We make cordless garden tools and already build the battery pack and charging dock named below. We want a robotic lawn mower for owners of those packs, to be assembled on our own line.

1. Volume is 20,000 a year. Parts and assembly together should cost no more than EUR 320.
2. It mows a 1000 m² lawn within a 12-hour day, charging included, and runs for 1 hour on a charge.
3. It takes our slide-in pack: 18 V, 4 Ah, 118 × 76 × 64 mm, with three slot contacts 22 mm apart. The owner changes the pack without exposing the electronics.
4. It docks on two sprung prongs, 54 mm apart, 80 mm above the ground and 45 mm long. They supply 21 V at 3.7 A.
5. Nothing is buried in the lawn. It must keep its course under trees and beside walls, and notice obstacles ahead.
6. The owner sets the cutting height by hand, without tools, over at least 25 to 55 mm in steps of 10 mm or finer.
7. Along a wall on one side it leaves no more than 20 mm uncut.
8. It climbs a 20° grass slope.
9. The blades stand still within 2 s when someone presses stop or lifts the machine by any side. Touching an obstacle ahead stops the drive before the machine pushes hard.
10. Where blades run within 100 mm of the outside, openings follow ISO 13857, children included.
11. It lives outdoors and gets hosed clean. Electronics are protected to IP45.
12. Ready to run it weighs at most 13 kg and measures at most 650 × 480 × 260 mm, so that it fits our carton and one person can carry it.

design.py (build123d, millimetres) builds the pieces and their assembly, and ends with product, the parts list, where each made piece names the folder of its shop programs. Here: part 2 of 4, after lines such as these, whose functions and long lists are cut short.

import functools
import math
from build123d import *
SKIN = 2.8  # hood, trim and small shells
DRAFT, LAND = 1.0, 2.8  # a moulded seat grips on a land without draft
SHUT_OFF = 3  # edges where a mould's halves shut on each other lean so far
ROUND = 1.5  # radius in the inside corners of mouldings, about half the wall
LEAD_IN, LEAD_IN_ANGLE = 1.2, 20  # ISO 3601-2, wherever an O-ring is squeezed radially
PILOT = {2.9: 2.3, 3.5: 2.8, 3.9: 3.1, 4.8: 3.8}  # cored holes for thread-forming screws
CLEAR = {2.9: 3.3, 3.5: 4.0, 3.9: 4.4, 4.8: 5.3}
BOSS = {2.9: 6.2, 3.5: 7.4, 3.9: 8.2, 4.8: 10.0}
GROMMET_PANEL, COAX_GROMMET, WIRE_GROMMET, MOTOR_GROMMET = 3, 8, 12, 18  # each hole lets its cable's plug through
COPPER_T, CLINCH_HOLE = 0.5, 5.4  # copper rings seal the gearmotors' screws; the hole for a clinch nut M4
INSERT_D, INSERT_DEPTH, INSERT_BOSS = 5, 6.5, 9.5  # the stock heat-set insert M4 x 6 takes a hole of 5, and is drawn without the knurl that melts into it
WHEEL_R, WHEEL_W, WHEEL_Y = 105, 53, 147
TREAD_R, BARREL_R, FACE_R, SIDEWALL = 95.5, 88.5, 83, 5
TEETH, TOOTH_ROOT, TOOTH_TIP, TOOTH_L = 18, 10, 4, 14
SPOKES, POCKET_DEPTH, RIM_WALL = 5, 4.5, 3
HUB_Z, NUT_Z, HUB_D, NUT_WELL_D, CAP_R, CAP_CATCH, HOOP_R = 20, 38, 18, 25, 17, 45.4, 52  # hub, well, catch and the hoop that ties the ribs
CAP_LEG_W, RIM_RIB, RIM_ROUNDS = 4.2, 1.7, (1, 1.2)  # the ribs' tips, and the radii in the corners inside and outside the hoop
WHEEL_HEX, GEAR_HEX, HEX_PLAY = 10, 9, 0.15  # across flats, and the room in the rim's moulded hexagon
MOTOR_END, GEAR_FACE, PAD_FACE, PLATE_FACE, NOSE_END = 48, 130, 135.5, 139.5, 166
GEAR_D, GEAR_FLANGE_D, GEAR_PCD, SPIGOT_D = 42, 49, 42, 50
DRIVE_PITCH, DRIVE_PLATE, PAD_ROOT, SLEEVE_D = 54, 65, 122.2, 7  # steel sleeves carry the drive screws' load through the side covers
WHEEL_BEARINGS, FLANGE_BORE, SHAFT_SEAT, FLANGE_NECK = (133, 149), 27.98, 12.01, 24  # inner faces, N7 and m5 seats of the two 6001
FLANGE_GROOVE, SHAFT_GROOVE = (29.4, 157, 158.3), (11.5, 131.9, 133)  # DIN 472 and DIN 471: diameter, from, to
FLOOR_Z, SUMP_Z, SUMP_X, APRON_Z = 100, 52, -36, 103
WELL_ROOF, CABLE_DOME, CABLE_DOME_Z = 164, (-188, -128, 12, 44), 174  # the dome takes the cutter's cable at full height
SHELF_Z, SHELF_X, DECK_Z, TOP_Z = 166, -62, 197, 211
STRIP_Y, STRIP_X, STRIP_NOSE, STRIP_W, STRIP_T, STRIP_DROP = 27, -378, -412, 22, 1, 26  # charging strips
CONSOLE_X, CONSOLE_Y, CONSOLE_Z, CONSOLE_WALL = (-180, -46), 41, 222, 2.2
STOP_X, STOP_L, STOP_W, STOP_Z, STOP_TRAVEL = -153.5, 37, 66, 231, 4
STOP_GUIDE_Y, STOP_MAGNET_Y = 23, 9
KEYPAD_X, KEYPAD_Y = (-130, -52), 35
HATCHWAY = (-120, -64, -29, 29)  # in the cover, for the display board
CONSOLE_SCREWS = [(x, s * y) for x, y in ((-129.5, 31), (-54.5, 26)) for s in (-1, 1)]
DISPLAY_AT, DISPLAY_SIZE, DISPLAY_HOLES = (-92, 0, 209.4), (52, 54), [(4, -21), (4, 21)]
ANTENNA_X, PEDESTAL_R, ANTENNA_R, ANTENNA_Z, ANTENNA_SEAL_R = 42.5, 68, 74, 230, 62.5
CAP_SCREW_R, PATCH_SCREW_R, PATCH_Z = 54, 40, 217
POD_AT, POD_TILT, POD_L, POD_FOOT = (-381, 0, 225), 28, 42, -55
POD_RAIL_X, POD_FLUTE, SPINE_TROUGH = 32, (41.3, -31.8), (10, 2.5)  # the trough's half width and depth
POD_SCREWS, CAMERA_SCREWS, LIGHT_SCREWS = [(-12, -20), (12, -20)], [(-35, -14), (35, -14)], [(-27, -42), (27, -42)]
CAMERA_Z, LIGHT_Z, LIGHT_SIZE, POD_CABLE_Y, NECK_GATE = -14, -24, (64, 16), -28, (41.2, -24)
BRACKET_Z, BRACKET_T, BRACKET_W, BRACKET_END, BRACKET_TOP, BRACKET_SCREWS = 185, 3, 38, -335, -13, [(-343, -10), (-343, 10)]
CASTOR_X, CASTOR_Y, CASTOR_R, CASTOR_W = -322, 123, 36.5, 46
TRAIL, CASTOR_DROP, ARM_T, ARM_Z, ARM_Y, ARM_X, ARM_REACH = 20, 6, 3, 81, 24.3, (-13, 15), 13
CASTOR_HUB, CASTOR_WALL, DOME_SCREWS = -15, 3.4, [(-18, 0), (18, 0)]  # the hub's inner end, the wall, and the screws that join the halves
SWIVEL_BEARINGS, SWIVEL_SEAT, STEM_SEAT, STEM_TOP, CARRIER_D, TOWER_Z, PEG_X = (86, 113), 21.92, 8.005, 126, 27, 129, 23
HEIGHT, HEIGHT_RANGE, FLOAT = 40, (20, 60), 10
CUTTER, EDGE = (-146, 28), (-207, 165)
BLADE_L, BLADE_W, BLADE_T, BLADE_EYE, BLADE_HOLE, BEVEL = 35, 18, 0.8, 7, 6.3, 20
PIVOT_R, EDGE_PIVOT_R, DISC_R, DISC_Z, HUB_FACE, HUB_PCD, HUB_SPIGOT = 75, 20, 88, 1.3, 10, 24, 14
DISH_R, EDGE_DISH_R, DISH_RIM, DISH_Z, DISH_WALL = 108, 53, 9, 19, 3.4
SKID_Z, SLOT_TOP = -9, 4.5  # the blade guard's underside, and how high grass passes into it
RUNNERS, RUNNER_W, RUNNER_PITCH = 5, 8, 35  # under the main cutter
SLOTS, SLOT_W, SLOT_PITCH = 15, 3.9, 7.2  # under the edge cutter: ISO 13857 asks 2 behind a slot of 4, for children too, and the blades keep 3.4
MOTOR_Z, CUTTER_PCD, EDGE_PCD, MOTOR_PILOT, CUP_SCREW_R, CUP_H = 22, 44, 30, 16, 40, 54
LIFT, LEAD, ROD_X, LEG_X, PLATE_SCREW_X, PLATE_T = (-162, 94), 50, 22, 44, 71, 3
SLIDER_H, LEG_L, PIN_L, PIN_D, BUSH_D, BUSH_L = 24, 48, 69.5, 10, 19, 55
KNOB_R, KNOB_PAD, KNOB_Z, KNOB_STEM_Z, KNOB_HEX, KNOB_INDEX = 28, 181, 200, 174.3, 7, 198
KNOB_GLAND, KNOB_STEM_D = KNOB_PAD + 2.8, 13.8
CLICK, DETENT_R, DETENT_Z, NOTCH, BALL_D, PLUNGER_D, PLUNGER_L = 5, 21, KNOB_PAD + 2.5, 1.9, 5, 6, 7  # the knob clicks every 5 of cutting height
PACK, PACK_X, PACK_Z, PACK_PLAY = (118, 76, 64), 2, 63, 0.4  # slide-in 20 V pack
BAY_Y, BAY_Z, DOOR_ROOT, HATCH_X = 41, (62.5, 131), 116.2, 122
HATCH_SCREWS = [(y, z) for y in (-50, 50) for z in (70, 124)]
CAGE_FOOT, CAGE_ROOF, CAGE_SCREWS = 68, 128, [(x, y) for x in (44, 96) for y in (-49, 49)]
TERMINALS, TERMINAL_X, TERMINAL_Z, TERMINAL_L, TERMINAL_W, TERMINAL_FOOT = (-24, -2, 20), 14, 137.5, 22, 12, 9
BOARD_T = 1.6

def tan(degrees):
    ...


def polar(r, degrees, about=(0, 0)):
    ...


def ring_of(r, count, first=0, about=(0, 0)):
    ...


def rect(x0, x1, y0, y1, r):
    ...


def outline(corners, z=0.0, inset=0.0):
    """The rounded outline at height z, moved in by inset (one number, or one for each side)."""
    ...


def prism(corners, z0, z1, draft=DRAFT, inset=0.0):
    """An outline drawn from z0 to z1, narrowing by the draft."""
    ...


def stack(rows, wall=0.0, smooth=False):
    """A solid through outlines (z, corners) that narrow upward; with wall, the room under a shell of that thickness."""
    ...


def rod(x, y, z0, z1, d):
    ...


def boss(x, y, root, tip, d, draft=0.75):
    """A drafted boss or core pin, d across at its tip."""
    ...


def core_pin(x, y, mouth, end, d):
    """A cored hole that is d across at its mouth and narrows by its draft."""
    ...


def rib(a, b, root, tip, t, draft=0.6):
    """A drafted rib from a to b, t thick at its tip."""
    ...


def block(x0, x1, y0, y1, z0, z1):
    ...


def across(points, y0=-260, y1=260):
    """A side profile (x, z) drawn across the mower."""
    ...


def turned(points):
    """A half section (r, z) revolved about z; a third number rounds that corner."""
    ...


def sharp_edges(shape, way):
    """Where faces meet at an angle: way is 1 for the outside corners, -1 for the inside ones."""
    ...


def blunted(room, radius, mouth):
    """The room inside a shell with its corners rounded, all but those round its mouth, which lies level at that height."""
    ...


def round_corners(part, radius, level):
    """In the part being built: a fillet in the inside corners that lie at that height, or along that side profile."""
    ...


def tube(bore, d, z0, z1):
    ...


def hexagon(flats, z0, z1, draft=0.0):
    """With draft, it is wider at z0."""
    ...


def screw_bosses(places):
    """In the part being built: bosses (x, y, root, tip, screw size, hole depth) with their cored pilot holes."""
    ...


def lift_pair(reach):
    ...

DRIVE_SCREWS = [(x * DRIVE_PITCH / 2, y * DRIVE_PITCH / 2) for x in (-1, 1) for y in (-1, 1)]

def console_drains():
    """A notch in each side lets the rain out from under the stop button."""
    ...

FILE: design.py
def make_console():
    plan, ceiling = rect(*CONSOLE_X, -CONSOLE_Y, CONSOLE_Y, 10), CONSOLE_Z - CONSOLE_WALL
    with BuildPart() as console:
        add(prism(plan, TOP_Z, CONSOLE_Z, 8))
        fillet(console.edges().group_by(Axis.Z)[-1], 1.2)
        add(prism(plan, TOP_Z, ceiling, 8, CONSOLE_WALL), mode=Mode.SUBTRACT)
        # rib that presses the gasket round the display's room
        add(prism(rect(*HATCHWAY, 3), TOP_Z + 1.4, ceiling, -1, -3.8).cut(prism(rect(*HATCHWAY, 3), TOP_Z + 1.4, ceiling, 1, -2.2)))
        round_corners(console.part, CONSOLE_WALL / 2, ceiling)
        screw_bosses([*[(x, y, ceiling, TOP_Z, 2.9, 8.5) for x, y in CONSOLE_SCREWS], *[(DISPLAY_AT[0] + x, y, ceiling, DISPLAY_AT[2] + BOARD_T, 2.9, 8.5) for x, y in DISPLAY_HOLES]])
        add(prism(rect(*KEYPAD_X, -KEYPAD_Y, KEYPAD_Y, 6), CONSOLE_Z - 0.6, CONSOLE_Z, 0), mode=Mode.SUBTRACT)
        add([prism(opening, ceiling, CONSOLE_Z, 0) for opening in (rect(STOP_X - STOP_L / 2 - 0.4, STOP_X + STOP_L / 2 + 0.4, -STOP_W / 2 - 0.4, STOP_W / 2 + 0.4, 7.4),
             rect(-116, -98, -25, 25, 2), rect(-72, -69, -8, 8, 1))], mode=Mode.SUBTRACT)  # stop button, display, the keypad's tail
        add(console_drains(), mode=Mode.SUBTRACT)
    return console.part


def grown(x0, x1, y0, y1, r, by):
    return rect(x0 - by, x1 + by, y0 - by, y1 + by, r + by)


GASKET_T = 2
CONSOLE_GASKET, HATCH_GASKET = [grown(*HATCHWAY, 3, by) for by in (5, 1)], [grown(-BAY_Y, BAY_Y, *BAY_Z, 4, by) for by in (4, 0.2)]


def foam_frame(outer, inner):
    with BuildPart() as gasket:
        add(prism(outer, 0, GASKET_T, 0))
        add(prism(inner, 0, GASKET_T, 0), mode=Mode.SUBTRACT)
    return gasket.part


def make_console_gasket():
    return foam_frame(*CONSOLE_GASKET)


def make_stop_button():
    plan = lambda inset: rect(-STOP_L / 2 + inset, STOP_L / 2 - inset, -STOP_W / 2 + inset, STOP_W / 2 - inset, 7 - inset / 2)
    ledge, foot, ceiling = CONSOLE_Z - CONSOLE_WALL, TOP_Z + STOP_TRAVEL, STOP_Z - 2
    with BuildPart() as button:
        rows = [(ledge - 2, plan(0)), (STOP_Z - 3, plan(0.3)), (STOP_Z, plan(2.8))]
        add(stack(rows))
        add(prism(rect(-10, 10, -STOP_W / 2 - 2.5, STOP_W / 2 + 2.5, 1), ledge - 2, ledge, 0))  # tabs under the console
        add(blunted(stack(rows, 2), 1, ledge - 4), mode=Mode.SUBTRACT)
        for s in (-1, 1):  # guide tubes, loose enough to let it rock when it is hit at one end, and magnet posts
            add([boss(0, s * STOP_GUIDE_Y, ceiling + 1, foot, 7.4, 0.6), boss(0, s * STOP_MAGNET_Y, ceiling + 1, foot + 0.5, 8.6, 0.6)])
            add([boss(0, s * STOP_GUIDE_Y, foot, ceiling, 4.6, 0.55), boss(0, s * STOP_MAGNET_Y, foot, foot + 6.5, 6.1, 0.55),
                 boss(0, s * STOP_MAGNET_Y, foot, ceiling, 4.4)], mode=Mode.SUBTRACT)
    return button.part


def make_antenna_cap():
    edge, seal = TOP_Z + 0.6, TOP_Z + 2.3
    with BuildPart() as cap:
        for t, mode in ((0, Mode.ADD), (SKIN, Mode.SUBTRACT)):
            with BuildSketch(Plane.XZ) as section:
                with BuildLine():
                    Polyline((5, ANTENNA_Z + 4 - t), (0, ANTENNA_Z + 4 - t), (0, edge), (ANTENNA_R - t, edge), (ANTENNA_R - 0.8 - t, ANTENNA_Z - t))
                    Spline((5, ANTENNA_Z + 4 - t), (ANTENNA_R - 0.8 - t, ANTENNA_Z - t), tangents=((1, 0), (1, -0.11)))
                make_face()
                fillet(section.vertices().sort_by(Axis.X)[-2], 4 - t)
            revolve(axis=Axis.Z, mode=mode)
        # sealing rib and bosses
        add(turned([(ANTENNA_SEAL_R - 1, seal), (ANTENNA_SEAL_R + 1.4, seal), (ANTENNA_SEAL_R + 1.6, ANTENNA_Z - 1), (ANTENNA_SEAL_R - 1.2, ANTENNA_Z - 1)]))
        fillet(sharp_edges(cap.part, -1), SKIN / 2)
        screw_bosses([(x, y, ANTENNA_Z, TOP_Z, 3.5, ANTENNA_Z - TOP_Z - 1.5) for x, y in ring_of(CAP_SCREW_R, 4)])
    return cap.part


def pod_section(top, inset=0.0, foot=POD_FOOT):
    """Across the pod: a narrow foot for the lights, and the wider camera room above it."""
    half = [(38 - inset, foot, 3), (38 - inset, -34 + inset / 4, 3), (44 - inset, -29 + inset / 4, 3), (44 - inset, top, 7)]
    return half + [(-x, y, r) for x, y, r in half[::-1]]


def make_pod_head():
    """z points rearward along the pod."""
    rows = [(-POD_L, pod_section(9, -0.8, POD_FOOT - 0.7)), (0, pod_section(2.5))]
    with BuildPart() as head:
        add(stack(rows))
        # two rails on the top that run out rearward, and a flute in each flank that is open at the rear
        rail = lambda s, z, top, half: outline(rect(s * POD_RAIL_X - half, s * POD_RAIL_X + half, top - 3, top, 1.4), z)
        add([Solid.make_loft([rail(s, -POD_L, 11, 5), rail(s, -2, 2.6, 4.2)], True) for s in (-1, 1)])
        add([Pos(s * POD_FLUTE[0], POD_FLUTE[1]) * Rot(0, 0, s * 40) * prism(rect(-2.2, 2.2, -3, 0.4, 0.6), 3 - POD_L, 1, -0.6) for s in (-1, 1)], mode=Mode.SUBTRACT)
        add(blunted(stack([(z, [(x, y, r + ROUND) for x, y, r in section]) for z, section in rows], SKIN), ROUND, -POD_L - SKIN), mode=Mode.SUBTRACT)
        add(prism(rows[0][1], -POD_L, 2 - POD_L, 0, 1.4), mode=Mode.SUBTRACT)  # the window's rebate
        screw_bosses([(x, y, -1, z, 2.9, -z - SKIN) for screws, z in ((CAMERA_SCREWS, CAMERA_Z), (LIGHT_SCREWS, LIGHT_Z)) for x, y in screws])
        add(prism(rect(NECK_GATE[0] - 1, 46, NECK_GATE[1] - 2.5, NECK_GATE[1] + 2.5, 1), -0.6, 0, -SHUT_OFF), mode=Mode.SUBTRACT)  # a pocket for the neck's gate
        add(rod(0, POD_CABLE_Y, -GROMMET_PANEL, -1, WIRE_GROMMET + 6))  # the grommet's panel
        add([rod(0, POD_CABLE_Y, -GROMMET_PANEL, 0, WIRE_GROMMET), *[rod(x, y, -SKIN, 0, CLEAR[3.5]) for x, y in POD_SCREWS]], mode=Mode.SUBTRACT)
    return head.part


def make_pod_window():
    with BuildPart() as window:
        add(prism(pod_section(9, -0.8, POD_FOOT - 0.7), -POD_L, 2 - POD_L, 0, 1.8))
    return window.part


@functools.cache
def neck_form(t):
    collar = [(-1, pod_section(2.7, 0, -72)), (8, pod_section(-1, 0.6, -71)), (14, pod_section(-10, 7, -70))]
    spine = lambda half, top, foot: [(-half, foot, 1), (half, foot, 1), (half, top - 5, 3), (half - 9, top, 5), (9 - half, top, 5), (-half, top - 5, 3)]
    form = stack(collar, t).fuse(stack([(-1, spine(26, -6, -80)), (19, spine(25, -12, -79)), (48, spine(23.5, -56, -78))], t))
    half, depth = SPINE_TROUGH[0] + 0.6 * t, SPINE_TROUGH[1] + 1.8 * t  # it runs down the spine's back, and leaves a rib on each side
    trough = lambda z, top, wider: outline([(-half - wider, top - depth, 2), (half + wider, top - depth, 2), (half + wider + 10, top - depth + 14, 1), (-half - wider - 10, top - depth + 14, 1)], z)
    return form.cut(Solid.make_loft([trough(14.5, -5.2, 0), trough(49, -57.5, 0.6)], True))


def neck_foot():
    """All below the neck's lower edge, which is sunk in the hood."""
    return Rot(0, 0, 90) * across([(-95, -10), (POD_FOOT + 0.6, -10), (POD_FOOT - 3.6, 60), (-95, 60)])


def make_pod_neck():
    with BuildPart() as neck:
        add(neck_form(0))
        add([neck_form(SKIN), neck_foot(), block(-60, 60, -95, 20, -10, 0)], mode=Mode.SUBTRACT)
        for x, y in POD_SCREWS:
            add(boss(x, y, 35, BRACKET_T, BOSS[3.5]) & neck_form(SKIN / 2))
            add(core_pin(x, y, BRACKET_T, 20, PILOT[3.5]), mode=Mode.SUBTRACT)
    return neck.part


# ======== Drive wheels ========

def wheel_pockets(t):
    """Five forked spokes: a pocket along each and a sector between each two, grown by t."""
    spoke = lambda end: [(19.5, -4.5, 2.5), (27, -10.5, 4), (end, -8, 2.5), (end, 8, 2.5), (27, 10.5, 4), (19.5, 4.5, 2.5)]
    sector = lambda end: [(34, 0, 3), (0.915 * end, -(0.915 * end - 34) * 0.92, 2), (1.03 * end, 0, 0.7 * end), (0.915 * end, (0.915 * end - 34) * 0.92, 2)]
    floor, top = WHEEL_W - POCKET_DEPTH - t, WHEEL_W + 0.5
    shapes = [Solid.make_loft([outline(spoke(58), floor + 1, 1 - 0.85 * t), outline(spoke(69), top, -0.6 - 1.05 * t)], True),
              Rot(0, 0, 180 / SPOKES) * Solid.make_loft([outline(sector(60), floor, 1.3 - 0.8 * t), outline(sector(70), top, -0.6 - 1.05 * t)], True)]
    return [Rot(0, 0, 90 + k * 360 / SPOKES) * shape for shape in shapes for k in range(SPOKES)]


TYRE_SEAT = [(BARREL_R, 0), (BARREL_R - 0.8, WHEEL_W - SIDEWALL, 2 * ROUND), (FACE_R + 0.1, WHEEL_W - SIDEWALL, ROUND), (FACE_R, WHEEL_W)]


def rim_cells(hub):
    """The two rooms between a rib under a spoke and the next under a sector, inside and outside the hoop, with rounded corners."""
    ceiling, step, pitch = WHEEL_W - RIM_WALL, WHEEL_W - SIDEWALL - 3, 180 / SPOKES

    def between_ribs(z):
        apex = polar((RIM_RIB / 2 + z * tan(0.55)) / math.sin(math.radians(pitch / 2)), 90 + pitch / 2)
        return Wire.make_polygon([(*p, z) for p in (apex, polar(120, 90, apex), polar(120, 90 + pitch, apex))])

    room = turned([(0, -1), (BARREL_R - 3.5, -1), (BARREL_R - 4.3, step), (FACE_R - 3, step), (FACE_R - 3.2, ceiling), (0, ceiling)])
    hoop = turned([(HOOP_R - RIM_RIB / 2, -1), (HOOP_R + RIM_RIB / 2, -1), (HOOP_R + 1.4, WHEEL_W + 1), (HOOP_R - 1.4, WHEEL_W + 1)])
    cells = (room & Solid.make_loft([between_ribs(-2), between_ribs(WHEEL_W)], True)).cut(*hub).cut(hoop).cut(*wheel_pockets(RIM_WALL))
    return [blunted(cell, radius, -1) for cell, radius in zip(cells.solids().sort_by(Axis.Y), RIM_ROUNDS)]


def cap_slots():
    """Two windows in the nut's well, for the barbs of the hub cap."""
    return [Rot(0, 0, a) * prism(rect(NUT_WELL_D / 2 - 0.4, 15.8, -2.5, 2.5, 0.5), CAP_CATCH, NUT_Z - 4, -SHUT_OFF) for a in (0, 180)]


def make_wheel_rim():
    """z points outward."""
    hub = [boss(0, 0, NUT_Z, HUB_Z + 1, HUB_D), boss(0, 0, WHEEL_W, NUT_Z - 3.5, NUT_WELL_D + 5)]
    cells = rim_cells(hub)
    with BuildPart() as rim:
        add(turned([(0, 0), *TYRE_SEAT, (0, WHEEL_W)]))
        add(wheel_pockets(0), mode=Mode.SUBTRACT)
        add(turned([(0, -1), (46, -1), (21, HUB_Z + 2), (0, HUB_Z + 2)]), mode=Mode.SUBTRACT)  # for the drive's nose and screws
        with PolarLocations(0, SPOKES):
            add([*cells, *[cell.mirror(Plane.YZ) for cell in cells]], mode=Mode.SUBTRACT)
        add(boss(0, 0, HUB_Z + 2, HUB_Z, HUB_D - 1))
        add([boss(0, 0, WHEEL_W, NUT_Z, NUT_WELL_D), *cap_slots(), hexagon(WHEEL_HEX + HEX_PLAY, HUB_Z, NUT_Z)], mode=Mode.SUBTRACT)
    return rim.part


def make_tyre():
    """Three staggered rows of teeth."""
    middle = WHEEL_W / 2

    def tooth(z, slim):
        root, tip = TOOTH_ROOT / 2 + 0.9 - slim, TOOTH_TIP / 2 - slim
        return Wire.make_polygon([(TREAD_R - 3, -root, z), (WHEEL_R - slim, -tip, z), (WHEEL_R - slim, tip, z), (TREAD_R - 3, root, z)])

    rows = [(0, [tooth(0, 0.2), tooth(TOOTH_L, 0)]), (0, [tooth(WHEEL_W - TOOTH_L, 0), tooth(WHEEL_W, 0.2)]),
            (180 / TEETH, [tooth(middle - TOOTH_L / 2, 0.15), tooth(middle, 0), tooth(middle + TOOTH_L / 2, 0.15)])]
    with BuildPart() as tyre:
        add(turned([(TREAD_R - 0.4, 0), (TREAD_R, middle), (TREAD_R - 0.4, WHEEL_W), *TYRE_SEAT[::-1]]))
        for turn, wires in rows:
            with PolarLocations(0, TEETH, 90 + turn):
                add(Solid.make_loft(wires, True))
    return tyre.part


def cap_band(width):
    """Across the hub cap, as wide as its legs."""
    return prism(rect(-45, 45, -width / 2, width / 2, 0.5), WHEEL_W + 0.3, CAP_CATCH - 4, 0.6)


def make_hub_cap():
    r = NUT_WELL_D / 2
    with BuildPart() as cap:
        add(turned([(0, WHEEL_W + 3), (CAP_R - 1.2, WHEEL_W + 2.4), (CAP_R - 0.1, WHEEL_W + 1.4), (CAP_R, WHEEL_W), (r - 1.3, WHEEL_W), (r - 1.5, WHEEL_W + 0.6), (0, WHEEL_W + 0.8)]))
        # a collar centres it; two legs snap in, and their sloping barbs let go when it is prised off
        add(turned([(r - 1.3, WHEEL_W), (r + 0.1, WHEEL_W), (r, WHEEL_W - 3), (r - 1.2, WHEEL_W - 3)]) - block(-CAP_R, CAP_R, -CAP_LEG_W, CAP_LEG_W, 0, WHEEL_W))
        add(turned([(r - 1.3, WHEEL_W), (r + 0.1, WHEEL_W), (r, CAP_CATCH - 0.1), (r + 0.7, CAP_CATCH - 0.5), (r + 0.65, CAP_CATCH - 0.9), (r - 0.3, CAP_CATCH - 3), (r - 1.1, CAP_CATCH - 3)]) & cap_band(CAP_LEG_W))
    return cap.part

# ======== Wheel drives: z points outward from the centre line ========

def make_drive_flange():
    """Die-cast carrier of gearmotor, bearings and seal."""
    with BuildPart() as flange:
        add(prism(rect(*[s * DRIVE_PLATE / 2 for s in (-1, 1, -1, 1)], 5.5), PAD_FACE, PLATE_FACE, 3))
        add([boss(0, 0, PLATE_FACE, NOSE_END, 34, 1.2), rod(0, 0, GEAR_FACE, PAD_FACE, SPIGOT_D)])
        pockets = [Rot(0, 0, a) * prism(rect(17.2, 22, -6.5, 6.5, 2.2), GEAR_FACE, PAD_FACE, 4) for a in range(45, 360, 90)]
        add([*pockets, rod(0, 0, GEAR_FACE, NOSE_END, FLANGE_NECK), rod(0, 0, WHEEL_BEARINGS[0], NOSE_END, FLANGE_BORE), rod(0, 0, *FLANGE_GROOVE[1:], FLANGE_GROOVE[0]),
             turned([(0, NOSE_END - 1), (FLANGE_BORE / 2, NOSE_END - 1), (FLANGE_BORE / 2 + 0.5, NOSE_END), (0, NOSE_END)]),
             turned([(SPIGOT_D / 2 - 0.5, GEAR_FACE), (SPIGOT_D / 2, GEAR_FACE), (SPIGOT_D / 2, GEAR_FACE + 1)]),
             *[rod(x, y, GEAR_FACE, PLATE_FACE, 3.4) for x, y in ring_of(GEAR_PCD / 2, 4)],
             *[rod(x, y, PAD_FACE, PLATE_FACE, CLEAR[4.8]) for x, y in DRIVE_SCREWS]], mode=Mode.SUBTRACT)
    return flange.part


SHAFT_IN, SHAFT_COLLAR, SHAFT_HUB, SHAFT_NUT, SHAFT_END = 119, WHEEL_BEARINGS[1] + 8, WHEEL_Y + HUB_Z, WHEEL_Y + NUT_Z - 0.5, 197
SHAFT_PROFILE = [(4.7, SHAFT_IN), (5.3, SHAFT_IN + 0.6), (5.3, GEAR_FACE), (5.7, GEAR_FACE), (SHAFT_SEAT / 2, GEAR_FACE + 0.5), (SHAFT_SEAT / 2, SHAFT_COLLAR), (7.5, SHAFT_COLLAR), (7.5, SHAFT_HUB - 1),
                 (7, SHAFT_HUB), (5.9, SHAFT_HUB), (5.9, SHAFT_NUT - 0.8), (5.1, SHAFT_NUT), (4, SHAFT_NUT), (4, SHAFT_END - 1), (3, SHAFT_END)]


def make_wheel_shaft():
    with BuildPart() as shaft:
        add(turned([(0, SHAFT_IN + 2), (1.15, SHAFT_IN), *SHAFT_PROFILE, (1.15, SHAFT_END), (0, SHAFT_END - 2)]))  # with both centre holes
        add([tube(SHAFT_GROOVE[0], 14, *SHAFT_GROOVE[1:]), rod(0, 0, SHAFT_IN, GEAR_FACE, 14) - hexagon(GEAR_HEX, SHAFT_IN, GEAR_FACE),
             rod(0, 0, SHAFT_HUB, SHAFT_NUT, 14) - hexagon(WHEEL_HEX, SHAFT_HUB, SHAFT_NUT)], mode=Mode.SUBTRACT)
    return shaft.part


def make_gearmotor_case():
    """Brushless motor and three-stage planetary gearbox, 42 mm."""
    with BuildPart() as case:
        add(turned([(0, MOTOR_END), (19, MOTOR_END), (GEAR_D / 2, MOTOR_END + 2), (GEAR_D / 2, 80), (20, 80), (20, 82), (GEAR_D / 2, 82), (GEAR_D / 2, GEAR_FACE - 7),
                    (GEAR_FLANGE_D / 2, GEAR_FACE - 7), (GEAR_FLANGE_D / 2, GEAR_FACE), (8.05, GEAR_FACE), (8.05, 125.1), (18, 125.1), (18, 84), (2.55, 84), (2.55, 77.1),
                    (12, 77.1), (12, 52.9), (2.55, 52.9), (2.55, 50), (0, 50)]))
        add([rod(x, y, GEAR_FACE - 6.5, GEAR_FACE, 3) for x, y in ring_of(GEAR_PCD / 2, 4)], mode=Mode.SUBTRACT)
    return case.part


def make_gearmotor_rotor():
    with BuildPart() as rotor:
        add(turned([(0, 50.5), (2.5, 50.5), (2.5, 53), (11.5, 53), (11.5, 77), (2.5, 77), (2.5, 85), (4.5, 85), (4.5, 92), (0, 92)]))
    return rotor.part


def make_gearmotor_output():
    with BuildPart() as output:
        add(turned([(0, 92.2), (4.8, 92.2), (4.8, 84.1), (17.5, 84.1), (17.5, 125), (8, 125), (8, GEAR_FACE - 0.5), (0, GEAR_FACE - 0.5)]))
        add(hexagon(GEAR_HEX + 0.06, SHAFT_IN - 1, GEAR_FACE), mode=Mode.SUBTRACT)
    return output.part


# ======== Castors: about the stem's axis, z from the ground ========

def make_castor_carrier():
    """Holds the swivel's bearings and slides in the chassis' tower."""
    low, high = SWIVEL_BEARINGS
    r, seat = CARRIER_D / 2, SWIVEL_SEAT / 2
    with BuildPart() as carrier:
        add(turned([(seat + 0.3, low), (r - 0.15, low), (r, FLOOR_Z - 3), (r, FLOOR_Z), (r - 0.3, TOWER_Z - 0.5, 1), (seat + 0.35, TOWER_Z - 0.5), (seat + 0.25, high + 7.5), (seat, high + 7), (seat, high),
                    (9.95, high), (9.65, low + 7), (seat, low + 7), (seat, low + 0.5)]))
        with BuildSketch(Plane.XY.offset(FLOOR_Z - 3)):
            SlotCenterToCenter(2 * PEG_X, 14)
            Circle(r - 1, mode=Mode.SUBTRACT)
            with GridLocations(2 * PEG_X, 0, 2, 1):
                Circle(4, mode=Mode.SUBTRACT)
        extrude(amount=3)
    return carrier.part


STEM_FOOT, STEM_GROOVE, MAGNET_SEAT = ARM_Z - 10.2, (7.6, 120, 120.9), (6.1, 3)  # the groove is DIN 471's
STEM_SOCKET = (4, STEM_FOOT, STEM_FOOT + 4)  # a key holds the stem here while its nut is turned: across flats, from, to
STEM_PROFILE = [(3, STEM_FOOT), (4, STEM_FOOT + 1), (4, ARM_Z + 1), (3.6, ARM_Z + 1.5), (3.6, ARM_Z + ARM_T), (6, ARM_Z + ARM_T),
                (6, SWIVEL_BEARINGS[0]), (STEM_SEAT / 2, SWIVEL_BEARINGS[0]), (STEM_SEAT / 2, STEM_TOP - 0.5), (3.7, STEM_TOP)]


def make_castor_stem():
    with BuildPart() as stem:
        add(turned([(0, STEM_FOOT), *STEM_PROFILE, (0, STEM_TOP)]))
        add([tube(STEM_GROOVE[0], 10, *STEM_GROOVE[1:]), rod(0, 0, STEM_TOP - MAGNET_SEAT[1], STEM_TOP, MAGNET_SEAT[0]), hexagon(*STEM_SOCKET)], mode=Mode.SUBTRACT)
    return stem.part


ARM_HOLES = (8.4, 6.4)  # for stem and axle
ARM_SIDE = [(ARM_X[0], 70, 10), (TRAIL - 6, CASTOR_R - 11, 8), (TRAIL + 13, CASTOR_R - 5.5, 8), (ARM_X[1], 70, 10)]


def bent_strip(t, radius, first, second, angle=90):
    """Section of a strip that lies on the x axis from -first, and bends down about (0, -radius) into a leg of length second."""
    with BuildSketch() as section:
        ends = [(polar(r, 90 - angle, (0, -radius)), r) for r in (radius + t, radius)]
        tips = [polar(second, -angle, end) for end, _ in ends]
        with BuildLine():
            Polyline((0, 0), (-first, 0), (-first, t), (0, t))
            RadiusArc((0, t), ends[0][0], radius + t)
            Polyline(ends[0][0], tips[0], tips[1], ends[1][0])
            RadiusArc(ends[1][0], (0, 0), -radius)
        make_face()
    return section.sketch


def make_castor_arm():
    """Cranked from the stem round one side of the wheel."""
    with BuildPart() as arm:
        extrude(Plane((-20, ARM_Y - ARM_T, ARM_Z), x_dir=(0, 1, 0), z_dir=(1, 0, 0)) * bent_strip(ARM_T, ARM_T, ARM_Y - ARM_T + ARM_REACH, 60), amount=60, dir=(1, 0, 0))
        add(Rot(90, 0, 0) * prism([(ARM_X[0], 90, 1), *ARM_SIDE, (ARM_X[1], 90, 1)], -40, 40, 0), mode=Mode.INTERSECT)
        add(prism(rect(ARM_X[0], 50, -ARM_REACH, 50, 4), 20, 90, 0) - prism(rect(ARM_X[1], 60, -20, 0, 0.5), 70, 90, 0), mode=Mode.INTERSECT)
        fillet(arm.edges().filter_by(Axis.Z).group_by(Axis.Y)[0].sort_by(Axis.X)[-1], 4)
        add([rod(0, 0, ARM_Z, ARM_Z + ARM_T, ARM_HOLES[0]), Rot(90, 0, 0) * rod(TRAIL, CASTOR_R, -40, 0, ARM_HOLES[1])], mode=Mode.SUBTRACT)
    return arm.part


def castor_half(t):
    """One half of the ball-shaped wheel, t inside its surface."""
    side = CASTOR_W / 2 - t
    with BuildPart() as half:
        with BuildSketch(Plane.XZ) as section:
            Polygon((0, 0), (CASTOR_R - t, 0), (CASTOR_R - t - 0.6, side), (0, side), align=None)
            fillet(section.vertices().group_by(Axis.Y)[-1].sort_by(Axis.X)[-1], 21 - t)
        revolve(axis=Axis.Z)
    return half.part


def make_castor_wheel():
    """The half that carries the hub; z points to the arm."""
    side = CASTOR_W / 2
    with BuildPart() as wheel:
        add(castor_half(0))
        ribs = [rib(polar(6, a), polar(CASTOR_R, a), side, 2, 1.6) for a in range(30, 360, 60)]
        add(castor_half(CASTOR_WALL).cut(*ribs, *[boss(x, y, side, 0, 11) for x, y in DOME_SCREWS]), mode=Mode.SUBTRACT)
        add([cut for x, y in DOME_SCREWS for cut in (boss(x, y, side + 1, 3, 6.4), rod(x, y, 0, 3, CLEAR[2.9]))], mode=Mode.SUBTRACT)
        add([boss(0, 0, side - 1, CASTOR_HUB, 14.6, 0.6), tube(2 * CASTOR_R - 2 * CASTOR_WALL, 2 * CASTOR_R - CASTOR_WALL - 0.5, -3, 0)])  # hub, and the tongue that centres the dome
        add(turned([(0, CASTOR_HUB), (5.07, CASTOR_HUB), (5, CASTOR_HUB + 9 - LAND), (5, CASTOR_HUB + 9), (4.55, CASTOR_HUB + 9), (4.8, side - 9), (5, side - 9), (5, side - 9 + LAND),
                    (5.07, side), (0, side)]), mode=Mode.SUBTRACT)
    return wheel.part


def make_castor_dome():
    with BuildPart() as dome:
        add(castor_half(0))
        add([castor_half(CASTOR_WALL), rod(0, 0, 0, 3.1, 2 * CASTOR_R - CASTOR_WALL)], mode=Mode.SUBTRACT)
        screw_bosses([(x, y, CASTOR_W / 2 - 2.5, 0, 2.9, CASTOR_W / 2 - 5) for x, y in DOME_SCREWS])
    return dome.part


AXLE_HEAD, AXLE_END = CASTOR_HUB - 1.2, ARM_Y + ARM_T + 9
AXLE_SOCKET = (4, AXLE_HEAD - 3, AXLE_HEAD - 0.5)  # across flats, from, to
AXLE_PROFILE = [(6.2, AXLE_HEAD - 3), (6.5, AXLE_HEAD - 2.7), (6.5, AXLE_HEAD), (3.97, AXLE_HEAD), (3.97, ARM_Y), (2.7, ARM_Y), (2.7, ARM_Y + 1.2), (3, ARM_Y + 1.6),
                (3, AXLE_END - 0.6), (2.4, AXLE_END)]


def make_castor_axle():
    with BuildPart() as axle:
        add(turned([(0, AXLE_HEAD - 3), *AXLE_PROFILE, (0, AXLE_END)]))
        add(hexagon(*AXLE_SOCKET), mode=Mode.SUBTRACT)
    return axle.part


# ======== Cutters: about the main spindle, z from the blades' underside ========

EDGE_AT = (EDGE[0] - CUTTER[0], EDGE[1] - CUTTER[1])
PINS_AT = [(x - CUTTER[0], y - CUTTER[1]) for x, y in lift_pair(LEG_X)]
CUP_SCREWS, CUTTER_SCREWS, EDGE_SCREWS = ring_of(CUP_SCREW_R, 3, 30), ring_of(CUTTER_PCD / 2, 4, 45), ring_of(EDGE_PCD / 2, 3, 90, EDGE_AT)
DECK_SCREWS, DECK_PEGS = [(-33, -33), (31, -33), (7, 50), (-61, 104)], [(-58, 20), (34, 45)]
EARS = [*[((0, 0), DISH_R, a) for a in (40, 180, 255, 325)], *[(EDGE_AT, EDGE_DISH_R, a) for a in (10, 220)]]  # centre, radius and angle of the blade guard's fixings
EAR_SCREWS = [polar(r + 3.8, a, about) for about, r, a in EARS]
MOTOR_PLATE_PLAN = [(-48, -48, 30), (46, -48, 30), (46, 84, 14), (-40, 84, 8), (-40, 160, 20), (-82, 160, 20), (-82, 30, 30)]
MOTOR_PLATE_HOLES = [*[(*p, 5) for p in DECK_PEGS], *[(*p, MOTOR_PILOT + 0.1) for p in ((0, 0), EDGE_AT)], *[(*p, 3.4) for p in CUTTER_SCREWS + EDGE_SCREWS],
                     *[(*p, CLEAR[3.5]) for p in CUP_SCREWS], *[(*p, 6.2) for p in PINS_AT], *[(*p, CLINCH_HOLE) for p in DECK_SCREWS]]


def make_motor_plate():
    """Carries both motors and the float pins, metal on metal, and spreads the motors' heat over the deck."""
    with BuildPart() as plate:
        add(prism(MOTOR_PLATE_PLAN, DISH_Z, MOTOR_Z, 0))
        add([rod(x, y, DISH_Z, MOTOR_Z, d) for x, y, d in MOTOR_PLATE_HOLES], mode=Mode.SUBTRACT)
    return plate.part


def tunnel(z0, z1, t):
    """Between the two dishes."""
    return Rot(0, 0, math.degrees(math.atan2(EDGE_AT[1], EDGE_AT[0]))) * prism(rect(60, math.hypot(*EDGE_AT), -38, 38, 4), z0, z1, 4, t)


@functools.cache
def deck_form(t):
    """Two inverted dishes and the tunnel between them."""
    dish = lambda r: turned([(0, DISH_RIM - 1), (r - t, DISH_RIM - 1), (r - 0.3 - t, DISH_Z - 3 - 0.4 * t), (r - 3.3 - 0.4 * t, DISH_Z - t), (0, DISH_Z - t)])
    return dish(DISH_R).fuse(Pos(*EDGE_AT) * dish(EDGE_DISH_R), tunnel(DISH_RIM - 1, DISH_Z - t, t))


def make_cutter_deck():
    ceiling, eye = DISH_Z - DISH_WALL, CUTTER_PCD + 9
    with BuildPart() as deck:
        add(deck_form(0))
        ribs = [rib(polar(CUP_SCREW_R + 6, a), polar(DISH_R, a), DISH_Z, ceiling - 3, 2) for a in range(30, 360, 60)]
        add([deck_form(DISH_WALL).cut(*ribs), block(-130, 130, -130, 200, 0, DISH_RIM)], mode=Mode.SUBTRACT)
        add([tube(eye, eye + 4.4, ceiling - 2.8, ceiling), *[core_pin(x, y, DISH_Z, MOTOR_Z - 0.4, 4.85) for x, y in DECK_PEGS]])  # the collar keeps grass off the shaft
        add([*[boss(x, y, DISH_RIM, DISH_Z, BOSS[3.5]) for x, y in EAR_SCREWS], *[rib(polar(r - 2.5, a, about), polar(r + 2, a, about), DISH_RIM, DISH_Z - 2.5, 3.4) for about, r, a in EARS]])
        holes = [((0, 0), eye), (EDGE_AT, EDGE_PCD + 8), *[(p, 8) for p in CUP_SCREWS], *[(p, 14) for p in PINS_AT], *[(p, 4.4) for p in DECK_SCREWS]]
        add([*[boss(*p, DISH_Z, ceiling, d) for p, d in holes], *[core_pin(x, y, DISH_RIM, DISH_Z, PILOT[3.5]) for x, y in EAR_SCREWS]], mode=Mode.SUBTRACT)
    return deck.part


@functools.cache
def blade_guard_form(t):
    """Two bowls under the dishes, whose rims slope like a sledge."""
    def bowl(r, run, rise):
        lean, wall = math.tan(math.atan2(rise, run) / 2), lambda z: r - (DISH_RIM - z) * tan(SHUT_OFF)
        knee = SKID_Z + rise + t * (1 - lean) / (1 + lean)
        return turned([(0, DISH_RIM + 1), *[(wall(z) - t, z) for z in (DISH_RIM + 1, knee)], (wall(SKID_Z + rise) - run - t * lean, SKID_Z + t), (0, SKID_Z + t)])

    return bowl(DISH_R, 10, 7).fuse(Pos(*EDGE_AT) * bowl(EDGE_DISH_R, 4, 4), tunnel(DISH_RIM + 1, SKID_Z + t, t))


def grass_openings():
    """Windows between the runners, and slots under the edge cutter; all lie along the travel, and none grazes a bowl's wall."""
    runners = [(k - (RUNNERS - 1) / 2) * RUNNER_PITCH for k in range(RUNNERS)]
    windows = [(-DISH_R + 16, runners[0] - RUNNER_W / 2), *[(a + RUNNER_W / 2, b - RUNNER_W / 2) for a, b in zip(runners, runners[1:])]]
    slots = [(y, y + SLOT_W) for y in (runners[-1] + RUNNER_W / 2 + 2 + k * SLOT_PITCH for k in range(SLOTS))]
    ties = [(windows, [(-130, -RUNNER_W / 2), (RUNNER_W / 2, 130)]), (slots[:2] + slots[3:], [(-130, EDGE_AT[0] - 3)]), (slots[:2], [(3, 130)]),
            (slots[:3] + slots[5:], [(EDGE_AT[0] + 3, -3)]), (slots[3:5], [(EDGE_AT[0] + 3, -18)])]
    return [blunted(prism(rect(*xs, *ys, 1.8), SKID_Z - 0.5, SLOT_TOP), ROUND, SKID_Z - 0.5) for rows, spans in ties for ys in rows for xs in spans]


def make_blade_guard():
    """Rides over humps on its runners and lifts the deck; under the edge cutter it is a grille that lets grass in and keeps fingers out."""
    with BuildPart() as guard:
        add(blade_guard_form(0))
        add([blunted(blade_guard_form(DISH_WALL), ROUND, DISH_RIM + 1), block(-130, 130, -130, 200, DISH_RIM, DISH_Z)], mode=Mode.SUBTRACT)
        add(grass_openings(), mode=Mode.SUBTRACT)
        add([Pos(*about) * Rot(0, 0, a) * prism(rect(r - 2, r + 8.4, -4.6, 4.6, 2), DISH_RIM - 3, DISH_RIM, 0) for about, r, a in EARS])
        add(prism(rect(DISH_R - 2, DISH_R + 0.5, -4, 4, 0.6), DISH_RIM - 3, DISH_RIM, 0))  # a flat for the gate
        add([rod(x, y, DISH_RIM - 3, DISH_RIM, CLEAR[3.5]) for x, y in EAR_SCREWS], mode=Mode.SUBTRACT)
    return guard.part


CUP_SEAL_R = 32


def make_motor_cup():
    top, brim = MOTOR_Z + CUP_H, MOTOR_Z + 3.6
    with BuildPart() as cup:
        add(turned([(29, MOTOR_Z), (35.2, MOTOR_Z), (35.1, brim), (31.8, brim, ROUND), (30.9, top - 2), (28.9, top), (MOTOR_GROMMET / 2, top), (MOTOR_GROMMET / 2, top - GROMMET_PANEL), (28.1, top - GROMMET_PANEL, ROUND)]))
        add([Rot(0, 0, a) * prism(rect(33.5, CUP_SCREW_R + 4.4, -4.4, 4.4, 1), MOTOR_Z, MOTOR_Z + 3, 0) for a in (30, 150, 270)])
        add([boss(x, y, MOTOR_Z + 2, MOTOR_Z + 13, BOSS[3.5]) for x, y in CUP_SCREWS])
        add([tube(2 * CUP_SEAL_R - 2.4, 2 * CUP_SEAL_R + 3, MOTOR_Z, MOTOR_Z + 1.5), *[core_pin(x, y, MOTOR_Z, MOTOR_Z + 13, PILOT[3.5]) for x, y in CUP_SCREWS]], mode=Mode.SUBTRACT)
    return cup.part


def motor_case(d, length, pcd, count, first):
    top = MOTOR_Z + length
    with BuildPart() as case:
        add(turned([(5.05, MOTOR_Z - 2), (MOTOR_PILOT / 2 - 0.5, MOTOR_Z - 2), (MOTOR_PILOT / 2, MOTOR_Z - 1.5), (MOTOR_PILOT / 2, MOTOR_Z), (d / 2, MOTOR_Z), (d / 2, top - 1.5), (d / 2 - 1.5, top), (0, top),
                    (0, top - 1.5), (4.05, top - 1.5), (4.05, top - 3.9), (d / 4 + 0.5, top - 3.9), (d / 4 + 0.5, MOTOR_Z + 6.9), (5.05, MOTOR_Z + 6.9)]))
        add([rod(x, y, MOTOR_Z, MOTOR_Z + 6, 3) for x, y in ring_of(pcd / 2, count, first)], mode=Mode.SUBTRACT)
    return case.part


HUB_TOP, HUB_FOOT, EDGE_SEAT, SPINDLE_D, KEY_W, SPINDLE_TAPPED = 17.8, HUB_FACE - 2.5, 5.2, 8, 2, 10  # the key is DIN 6885's


def motor_rotor(d, length, seat):
    """The shaft steps down to a keyed end, which stops short of the washer's seat and is tapped M4."""
    top, end, r = MOTOR_Z + length, seat + 0.5, SPINDLE_D / 2 - 0.01
    with BuildPart() as rotor:
        add(turned([(0, end + SPINDLE_TAPPED), (2, end + SPINDLE_TAPPED), (2, end), (r - 0.5, end), (r, end + 0.5), (r, HUB_TOP), (5, HUB_TOP), (5, MOTOR_Z + 7), (d / 4, MOTOR_Z + 7),
                    (d / 4, top - 4), (r, top - 4), (r, top - 2), (0, top - 2)]))
        add(block(3, r + 0.8, 0.01 - KEY_W / 2, KEY_W / 2 - 0.01, end + 1, HUB_TOP - 0.5))
    return rotor.part


HUB_PROFILE = [(HUB_SPIGOT / 2 - 0.3, HUB_FOOT), (HUB_SPIGOT / 2, HUB_FOOT + 0.3), (HUB_SPIGOT / 2, HUB_FACE), (16.7, HUB_FACE), (17, HUB_FACE + 0.3), (17, HUB_TOP - 0.3), (16.7, HUB_TOP)]
EDGE_DISC_PROFILE = [(26.7, DISC_Z), (27, DISC_Z + 0.3), (27, DISC_Z + 5.7), (26.7, DISC_Z + 6), (9.5, DISC_Z + 6), (9.5, HUB_TOP - 0.3), (9.2, HUB_TOP)]
HUB_SCREWS, KEYWAY_R, EDGE_RECESS = ring_of(HUB_PCD / 2, 3, 60), SPINDLE_D / 2 + 1, 13


def spindle_holes(z0, tapped):
    """In the part being built: the motor shaft's bore with its keyway, and M4 threads along the axis."""
    add([rod(0, 0, z0, HUB_TOP, SPINDLE_D), block(0, KEYWAY_R, -KEY_W / 2, KEY_W / 2, z0, HUB_TOP), *[rod(x, y, z0, HUB_TOP, 4) for x, y in tapped]], mode=Mode.SUBTRACT)


def make_cutter_hub():
    with BuildPart() as hub:
        add(turned([(0, HUB_FOOT), *HUB_PROFILE, (0, HUB_TOP)]))
        spindle_holes(HUB_FOOT, HUB_SCREWS)
    return hub.part


def make_edge_disc():
    """The end screw is sunk, so that a blade can swing across it."""
    with BuildPart() as disc:
        add(turned([(0, EDGE_SEAT), (EDGE_RECESS / 2, EDGE_SEAT), (EDGE_RECESS / 2, DISC_Z), *EDGE_DISC_PROFILE, (0, HUB_TOP)]))
        spindle_holes(DISC_Z, ring_of(EDGE_PIVOT_R, 2, 90))
    return disc.part


def make_cutting_disc():
    with BuildPart() as disc:
        add(turned([(HUB_SPIGOT / 2 + 0.05, HUB_FACE - 3), (24, HUB_FACE - 3), (46, DISC_Z), (DISC_R - 3, DISC_Z), (DISC_R, DISC_Z + 3), (DISC_R + 0.2, DISC_Z + 7), (DISC_R - 2.4, DISC_Z + 7),
                    (DISC_R - 2.6, DISC_Z + 4.2), (DISC_R - 3.8, DISC_Z + 3), (46.5, DISC_Z + 3), (24.5, HUB_FACE), (HUB_SPIGOT / 2 + 0.05, HUB_FACE)]))
        add([*[boss(x, y, DISC_Z + 2, DISC_Z + 9, 10) for x, y in ring_of(PIVOT_R, 3)], *[rib(polar(47, a), polar(DISC_R - 1.5, a), DISC_Z + 2, DISC_Z + 6, 2) for a in range(30, 360, 60)]])
        add([*[rod(x, y, DISC_Z, DISC_Z + 7, INSERT_D) for x, y in ring_of(PIVOT_R, 3)], *[rod(x, y, DISC_Z, HUB_FACE, 4.3) for x, y in HUB_SCREWS]], mode=Mode.SUBTRACT)
    return disc.part


BLADE_PLAN = rect(BLADE_EYE - BLADE_L / 2, BLADE_EYE + BLADE_L / 2, -BLADE_W / 2, BLADE_W / 2, 1)


def make_blade():
    """Reversible: two eyes, both long edges ground."""
    with BuildPart() as blade:
        add(prism(BLADE_PLAN, 0, BLADE_T, 0))
        with BuildSketch(Plane.YZ.offset(-BLADE_L)):
            Trapezoid(BLADE_W, BLADE_T, BEVEL, align=(Align.CENTER, Align.MIN))
        extrude(amount=2 * BLADE_L, mode=Mode.INTERSECT)
        with Locations((0, 0), (2 * BLADE_EYE, 0)):
            Hole(BLADE_HOLE / 2)
    return blade.part


BLADE_SCREW_SOCKET = (2.5, -2.5, -0.5)
BLADE_SCREW_PROFILE = [(3.8, -2.5), (4.75, -1.5), (4.75, -0.1), (3, -0.1), (3, DISC_Z), (1.55, DISC_Z), (1.55, DISC_Z + 1), (2, DISC_Z + 1), (2, DISC_Z + 5.5), (1.55, DISC_Z + 6)]


def make_blade_screw():
    with BuildPart() as screw:
        add(turned([(0, -2.5), *BLADE_SCREW_PROFILE, (0, DISC_Z + 6)]))
        add(hexagon(*BLADE_SCREW_SOCKET), mode=Mode.SUBTRACT)
    return screw.part


# ======== The lift: about the lead screw's axis ========

PIN_SEAT = PIN_L - FLOAT - LEG_L  # where the float pins' heads rest, from the slider's foot
NUT_FOOT, NUT_HEX, NUT_FLANGE_D, NUT_FLANGE_T, NUT_SCREWS = 6, 13, 27, 3, ring_of(10, 2, 90)
# Two deep webs taper from the leg to the nearer rod's bush, and carry the leg when the blade guard meets a stone
WEBS, WEB_T, SLIDER_ROUND = [(-LEG_X, -11.5, 1), (-ROD_X, -6, 1), (-ROD_X, 6, 1), (-LEG_X, 11.5, 1)], 2.8, 1
# x, diameter: one rod guides the slider, the other only keeps it from turning
SLIDER_BORES = [(-ROD_X, 8.02), (ROD_X, 8.2)]
BUSH_SEAT, BUSH_DRILL, BUSH_TOP = 18.93, 18.75, BUSH_L - LEG_L  # reamed and drilled from below
BUSH_TIP = BUSH_TOP + 0.5 + BUSH_DRILL / 2 * tan(31)


def make_slider():
    """z = 0 is the foot of its guide bushes. One float pin runs in a ball bush in the leg; the other, in a slot, only keeps the deck from turning."""
    ceiling, grip = SLIDER_H - 3, NUT_HEX - 0.05
    with BuildPart() as slider:
        with BuildSketch(Plane.XY.offset(ceiling)):
            SlotCenterToCenter(2 * LEG_X, 27)
        extrude(amount=3)
        leg, guides = boss(-LEG_X, 0, ceiling, -LEG_L, BUSH_D + 5, 0.6), [boss(s * ROD_X, 0, ceiling, 0, 13.2) for s in (-1, 1)]
        add([boss(0, 0, ceiling, NUT_FOOT, 19.5), rib((-ROD_X, 0), (LEG_X - 9, 0), ceiling, NUT_FOOT + 1, 2.4), *guides,
             prism(WEBS, 0, ceiling, -0.6), boss(LEG_X, 0, ceiling, PIN_SEAT - 4, 22, 0.6)])
        round_corners(slider.part, SLIDER_ROUND, ceiling)
        add(leg)
        add(blunted(prism(WEBS, 0, ceiling, 0.6, WEB_T).cut(leg, *guides), SLIDER_ROUND, 0), mode=Mode.SUBTRACT)
        screw_bosses([(x, y, ceiling, NUT_FOOT, 2.9, ceiling - NUT_FOOT) for x, y in NUT_SCREWS])
        seat = turned([(0, -LEG_L), (BUSH_SEAT / 2, -LEG_L), (BUSH_SEAT / 2, BUSH_TOP), (BUSH_DRILL / 2, BUSH_TOP), (BUSH_DRILL / 2, BUSH_TOP + 0.5), (0, BUSH_TIP)])
        add([hexagon(grip, NUT_FOOT, ceiling - LAND, 0.55), hexagon(grip, ceiling - LAND, ceiling), rod(0, 0, 0, SLIDER_H, 11), *[rod(x, 0, 0, SLIDER_H, d) for x, d in SLIDER_BORES],
             Pos(-LEG_X, 0) * seat, boss(-LEG_X, 0, PIN_SEAT, 0, PIN_D + 0.6), boss(-LEG_X, 0, SLIDER_H, PIN_SEAT, 19, 0.6), boss(LEG_X, 0, SLIDER_H, PIN_SEAT, 16.6, 0.6),
             prism(rect(LEG_X - PIN_D / 2 - 1, LEG_X + PIN_D / 2 + 1, -PIN_D / 2 - 0.12, PIN_D / 2 + 0.12, PIN_D / 2), PIN_SEAT - 4, PIN_SEAT, -0.55)], mode=Mode.SUBTRACT)
    return slider.part


def make_ball_bush():
    r = BUSH_D / 2
    with BuildPart() as bush:
        add(turned([(PIN_D / 2 + 0.02, 0.6), (r - 1.8, 0.6), (r - 1.8, 0), (r - 0.4, 0), (r, 0.4), (r, BUSH_L - 0.4), (r - 0.4, BUSH_L), (r - 1.8, BUSH_L), (r - 1.8, BUSH_L - 0.6), (PIN_D / 2 + 0.02, BUSH_L - 0.6)]))
        add([tube(BUSH_D - 1, BUSH_D + 1, z, z + 1.3) for z in (5.5, BUSH_L - 6.8)], mode=Mode.SUBTRACT)
    return bush.part


def make_lead_nut():
    with BuildPart() as nut:
        add([rod(0, 0, NUT_FOOT - NUT_FLANGE_T, NUT_FOOT, NUT_FLANGE_D), hexagon(NUT_HEX, NUT_FOOT, SLIDER_H - 3.5)])
        Hole(5.05)
        with Locations(*NUT_SCREWS):
            Hole(CLEAR[2.9] / 2)
    return nut.part


KNOB_SEAT, LEAD_CLIP_Z = KNOB_STEM_Z + 11.7, FLOOR_Z - PLATE_T - 0.9


def make_lead_screw():
    with BuildPart() as screw:
        add(turned([(0, LEAD_CLIP_Z - 1.8), (2.6, LEAD_CLIP_Z - 1.8), (2.97, LEAD_CLIP_Z - 1.4), (2.97, FLOOR_Z + 1), (5, FLOOR_Z + 1), (5, WELL_ROOF - 0.3), (4, WELL_ROOF - 0.3),
                    (4, KNOB_SEAT - 0.6), (3.6, KNOB_SEAT), (2, KNOB_SEAT), (2, KNOB_SEAT - 9), (0, KNOB_SEAT - 9)]))
        add([rod(0, 0, KNOB_STEM_Z - 0.2, KNOB_SEAT, 10) - hexagon(KNOB_HEX, KNOB_STEM_Z - 0.2, KNOB_SEAT), tube(5, 8, LEAD_CLIP_Z - 0.02, LEAD_CLIP_Z + 0.72)], mode=Mode.SUBTRACT)  # the groove is DIN 6799's
    return screw.part


ROD_PROFILE = [(2.6, FLOOR_Z - PLATE_T), (3.03, FLOOR_Z - PLATE_T + 0.5), (3.03, FLOOR_Z), (3.98, FLOOR_Z), (3.98, WELL_ROOF + 5), (3.4, WELL_ROOF + 5.8)]
PIN_TIP, PIN_TOP = -9.4, PIN_L + 2.5  # M6, under the motor plate
PIN_SOCKET = (5, PIN_TOP, PIN_TOP - 3.5)  # a key holds the pin here while its nut is turned
PIN_PROFILE = [(2.4, PIN_TIP), (3, PIN_TIP + 0.6), (3, -1.6), (2.7, -1.2), (2.7, 0), (PIN_D / 2 - 0.005, 0), (PIN_D / 2 - 0.005, PIN_L), (7, PIN_L), (7, PIN_TOP - 0.3), (6.7, PIN_TOP)]


def make_guide_rod():
    with BuildPart() as guide:
        add(turned([(0, ROD_PROFILE[0][1]), *ROD_PROFILE, (0, ROD_PROFILE[-1][1])]))
    return guide.part


def make_float_pin():
    with BuildPart() as pin:
        add(turned([(0, PIN_TIP), *PIN_PROFILE, (0, PIN_TOP)]))
        add(hexagon(*PIN_SOCKET), mode=Mode.SUBTRACT)
    return pin.part


PLATE_PLAN = rect(-PLATE_SCREW_X - 9, PLATE_SCREW_X + 9, -20, 20, 8)
PLATE_HOLES = [(0, 8), (-LEG_X, BUSH_D + 9), (LEG_X, PIN_D + 4), *[(s * x, d) for x, d in ((ROD_X, 6), (PLATE_SCREW_X, CLEAR[3.9])) for s in (-1, 1)]]


def make_lift_plate():
    with BuildPart() as plate:
        add(prism(PLATE_PLAN, 0, PLATE_T, 0))
        add([rod(x, 0, 0, PLATE_T, d) for x, d in PLATE_HOLES], mode=Mode.SUBTRACT)
    return plate.part


PLUNGER_Z = DETENT_Z + 0.6  # the nose of the knob's ball plungers


def make_height_knob():
    """Less than a turn sets the whole range, and clockwise raises the cutter. Each click has a tick, and the ticks grow with the cutting height."""
    foot, grip, bar = KNOB_PAD + 1.5, KNOB_Z + 6, rect(-9.5, 9.5, -KNOB_R + 7.5, KNOB_R - 7.5, 6)
    with BuildPart() as knob:
        add(turned([(0, foot), (KNOB_R, foot), (KNOB_R - 0.5, KNOB_Z - 1.5), (KNOB_R - 2, KNOB_Z), (0, KNOB_Z)]))
        add(prism(bar, KNOB_Z - 1, grip, 6))
        add([boss(0, 0, foot, KNOB_Z - SKIN, 2 * KNOB_R - 6.4, 1.5), prism(bar, KNOB_Z - 3, grip - SKIN, 6, SKIN - 0.2)], mode=Mode.SUBTRACT)
        fillet(sharp_edges(knob.part, -1), SKIN / 2)
        add([boss(0, 0, grip - 1, KNOB_PAD + 3.1, 17, 0.6), boss(0, 0, KNOB_PAD + 4, KNOB_STEM_Z, KNOB_STEM_D, 0.6), *[boss(s * DETENT_R, 0, KNOB_Z - 1, PLUNGER_Z + 1, PLUNGER_D + 4) for s in (-1, 1)]])
        chamfer(knob.edges().group_by(Axis.Z)[0], LEAD_IN * tan(LEAD_IN_ANGLE), LEAD_IN, reference=knob.faces().sort_by(Axis.Z)[0])  # the stem slips into its O-ring
        ticks = [Rot(0, 0, KNOB_INDEX + 360 * (h - HEIGHT) / LEAD) * block(KNOB_R - 1.5 - h / 12, KNOB_R, -0.5, 0.5, KNOB_Z - 0.5, KNOB_Z) for h in range(HEIGHT_RANGE[0], HEIGHT_RANGE[1] + 1, CLICK)]
        seats = [rod(s * DETENT_R, 0, PLUNGER_Z, PLUNGER_Z + 1 + LAND, PLUNGER_D - 0.05).fuse(core_pin(s * DETENT_R, 0, PLUNGER_Z + 1 + LAND, KNOB_Z - SKIN, PLUNGER_D - 0.05)) for s in (-1, 1)]
        add([hexagon(KNOB_HEX + 0.1, KNOB_STEM_Z, KNOB_SEAT, 0.55), rod(0, 0, KNOB_SEAT, grip, 4.3), boss(0, 0, grip, KNOB_SEAT + 3, 12, 0.6), *ticks, *seats], mode=Mode.SUBTRACT)
    return knob.part


def make_plunger_body():
    """Pressed in up to its collar; the nose lies on z = 0 and the ball points down."""
    r, bore = PLUNGER_D / 2, BALL_D / 2 + 0.05
    return standard(turned([(bore, 0), (r + 0.5, 0), (r + 0.5, 1), (r, 1), (r, 1 + LAND), (r - 0.08, PLUNGER_L - 0.3), (r - 0.4, PLUNGER_L), (0, PLUNGER_L), (0, PLUNGER_L - 0.5), (bore, PLUNGER_L - 0.5)]))


# ======== Battery, contacts, bracket and heat sink ========

def cage_form(t):
    return blunted(prism(rect(PACK_X - 5, 135, -PACK[1] / 2 - 5, PACK[1] / 2 + 5, 6), CAGE_FOOT, CAGE_ROOF + SKIN - t, DRAFT, t), ROUND + SKIN - t, CAGE_FOOT)


def cage_mouth():
    """Behind the cage's open end, which follows the chassis' rear wall with 0.3 to spare."""
    return prism(rect(112.2, 150, -60, 60, 1), 60, 140)


def make_battery_cage():
    """An arch over the pack, open to the rear, that carries its three contact blades."""
    with BuildPart() as cage:
        add(cage_form(0))
        add([prism(rect(x - 6, x + 6, *sorted((y * 0.8, y * 1.12)), 2), CAGE_FOOT, CAGE_FOOT + SKIN, 0) for x, y in CAGE_SCREWS])
        round_corners(cage.part, ROUND, CAGE_FOOT + SKIN)
        add([cage_form(SKIN), cage_mouth()], mode=Mode.SUBTRACT)
        # ribs that the pack slides under and stops against
        add([*[rib((PACK_X - 2, y), (104, y), CAGE_ROOF + 1, PACK_Z + PACK[2] + PACK_PLAY, 2) for y in (-31, 31)], *[rib((PACK_X - 2.5, y), (PACK_X - 0.2, y), CAGE_ROOF + 1, CAGE_ROOF - 20, 2) for y in (-13, 13)]])
        add([boss(TERMINAL_X, y + TERMINAL_FOOT, CAGE_ROOF + 1, TERMINAL_Z, INSERT_BOSS) for y in TERMINALS])
        add([*[rod(x, y, CAGE_FOOT, CAGE_FOOT + SKIN, CLEAR[3.5]) for x, y in CAGE_SCREWS], *[rod(TERMINAL_X, y + TERMINAL_FOOT, TERMINAL_Z - INSERT_DEPTH, TERMINAL_Z, INSERT_D) for y in TERMINALS],
             *[block(TERMINAL_X - TERMINAL_W / 2 - 0.2, TERMINAL_X + TERMINAL_W / 2 + 0.2, y - 0.75, y + 0.75, CAGE_ROOF, CAGE_ROOF + SKIN) for y in TERMINALS]], mode=Mode.SUBTRACT)
    return cage.part

def make_battery():
    with BuildPart() as pack:
        with Locations((PACK_X, 0, PACK_Z)):
            Box(*PACK, align=(Align.MIN, Align.CENTER, Align.MIN))
        fillet(pack.edges().filter_by(Axis.X), 6)
        add(across([(PACK_X + PACK[0] + dx, PACK_Z + dz) for dx, dz in ((0, 11), (8, 11), (8, 8), (11, 8), (11, 20), (8, 20), (8, 17), (0, 17))], -18, 18))  # grip
        add([block(PACK_X, TERMINAL_X + 9, y - STRIP_T / 2, y + STRIP_T / 2, TERMINAL_Z - TERMINAL_L - 1, CAGE_ROOF) for y in TERMINALS], mode=Mode.SUBTRACT)
    return pack.part


def make_battery_hatch():
    """z points rearward. The bulge shows behind the wheel."""
    face, low = HATCH_X + SKIN, BAY_Z[0]
    bulge = lambda t: stack([(HATCH_X - 1, rect(-42, 42, low - 2, 94, 5)), (133, rect(-41, 41, low - 1.6, 92, 5)), (137, rect(-37, 37, low + 3, 85, 5))], t)
    with BuildPart() as hatch:
        add([prism(rect(-56, 56, low - 5, 136, 6), HATCH_X, face, 0), bulge(0)])
        round_corners(hatch.part, ROUND, face)
        add([blunted(bulge(SKIN), ROUND, HATCH_X - 1 - SKIN), block(-60, 60, 50, 140, HATCH_X - 5, HATCH_X)], mode=Mode.SUBTRACT)
        add([rib((x, 97), (x, 122), HATCH_X + 1, PACK_X + PACK[0] + PACK_PLAY, 1.8) for x in (-24, 0, 24)])  # they hold the pack on its contacts
        add([rod(x, y, HATCH_X, face, 4.4) for x, y in HATCH_SCREWS], mode=Mode.SUBTRACT)
    return hatch.part


def make_hatch_gasket():
    return foam_frame(*HATCH_GASKET)


CONTACT_R, TERMINAL_HOLE, STUD_HOLE = 3, 4.3, 4  # bend radius of both contacts, and their holes for screw and clinch stud
TERMINAL_LEGS = (TERMINAL_FOOT + 6 - CONTACT_R - STRIP_T / 2, TERMINAL_L - CONTACT_R)
TERMINAL_EYE = 6 - TERMINAL_LEGS[0]
STRIP_LEGS = (STRIP_X + 7 - STRIP_NOSE, STRIP_DROP)


def contact(legs, width, eye, hole):
    """A strip that lies along -x on z = 0 and bends down at the origin."""
    with BuildPart() as strip:
        extrude(Plane.XZ * bent_strip(STRIP_T, CONTACT_R, *legs), amount=width / 2, both=True)
        fillet(strip.edges().filter_by(Axis.Z).group_by(Axis.X)[0] + strip.edges().filter_by(Axis.X).group_by(Axis.Z)[0], 2)
        add(rod(eye, 0, 0, STRIP_T, hole), mode=Mode.SUBTRACT)
    return strip.part


def make_battery_blade():
    return contact(TERMINAL_LEGS, TERMINAL_W, TERMINAL_EYE, TERMINAL_HOLE)


def make_charging_strip():
    return contact(STRIP_LEGS, STRIP_W, STRIP_NOSE - STRIP_X, STUD_HOLE)


# The bracket's upright lies in the pod's seam; its foot lies level on the cover.
BRACKET_ANGLE, BRACKET_EYE = 90 - POD_TILT, WIRE_GROMMET + 2
BRACKET_HEEL = POD_AT[0] + (POD_AT[2] - BRACKET_Z) * tan(POD_TILT)  # where the outer faces meet
BRACKET_SETBACK = 2 * BRACKET_T * tan(BRACKET_ANGLE / 2)
BRACKET_KNEE = (BRACKET_Z - POD_AT[2]) / math.cos(math.radians(POD_TILT)) + BRACKET_SETBACK  # the pod's y at the foot of the upright
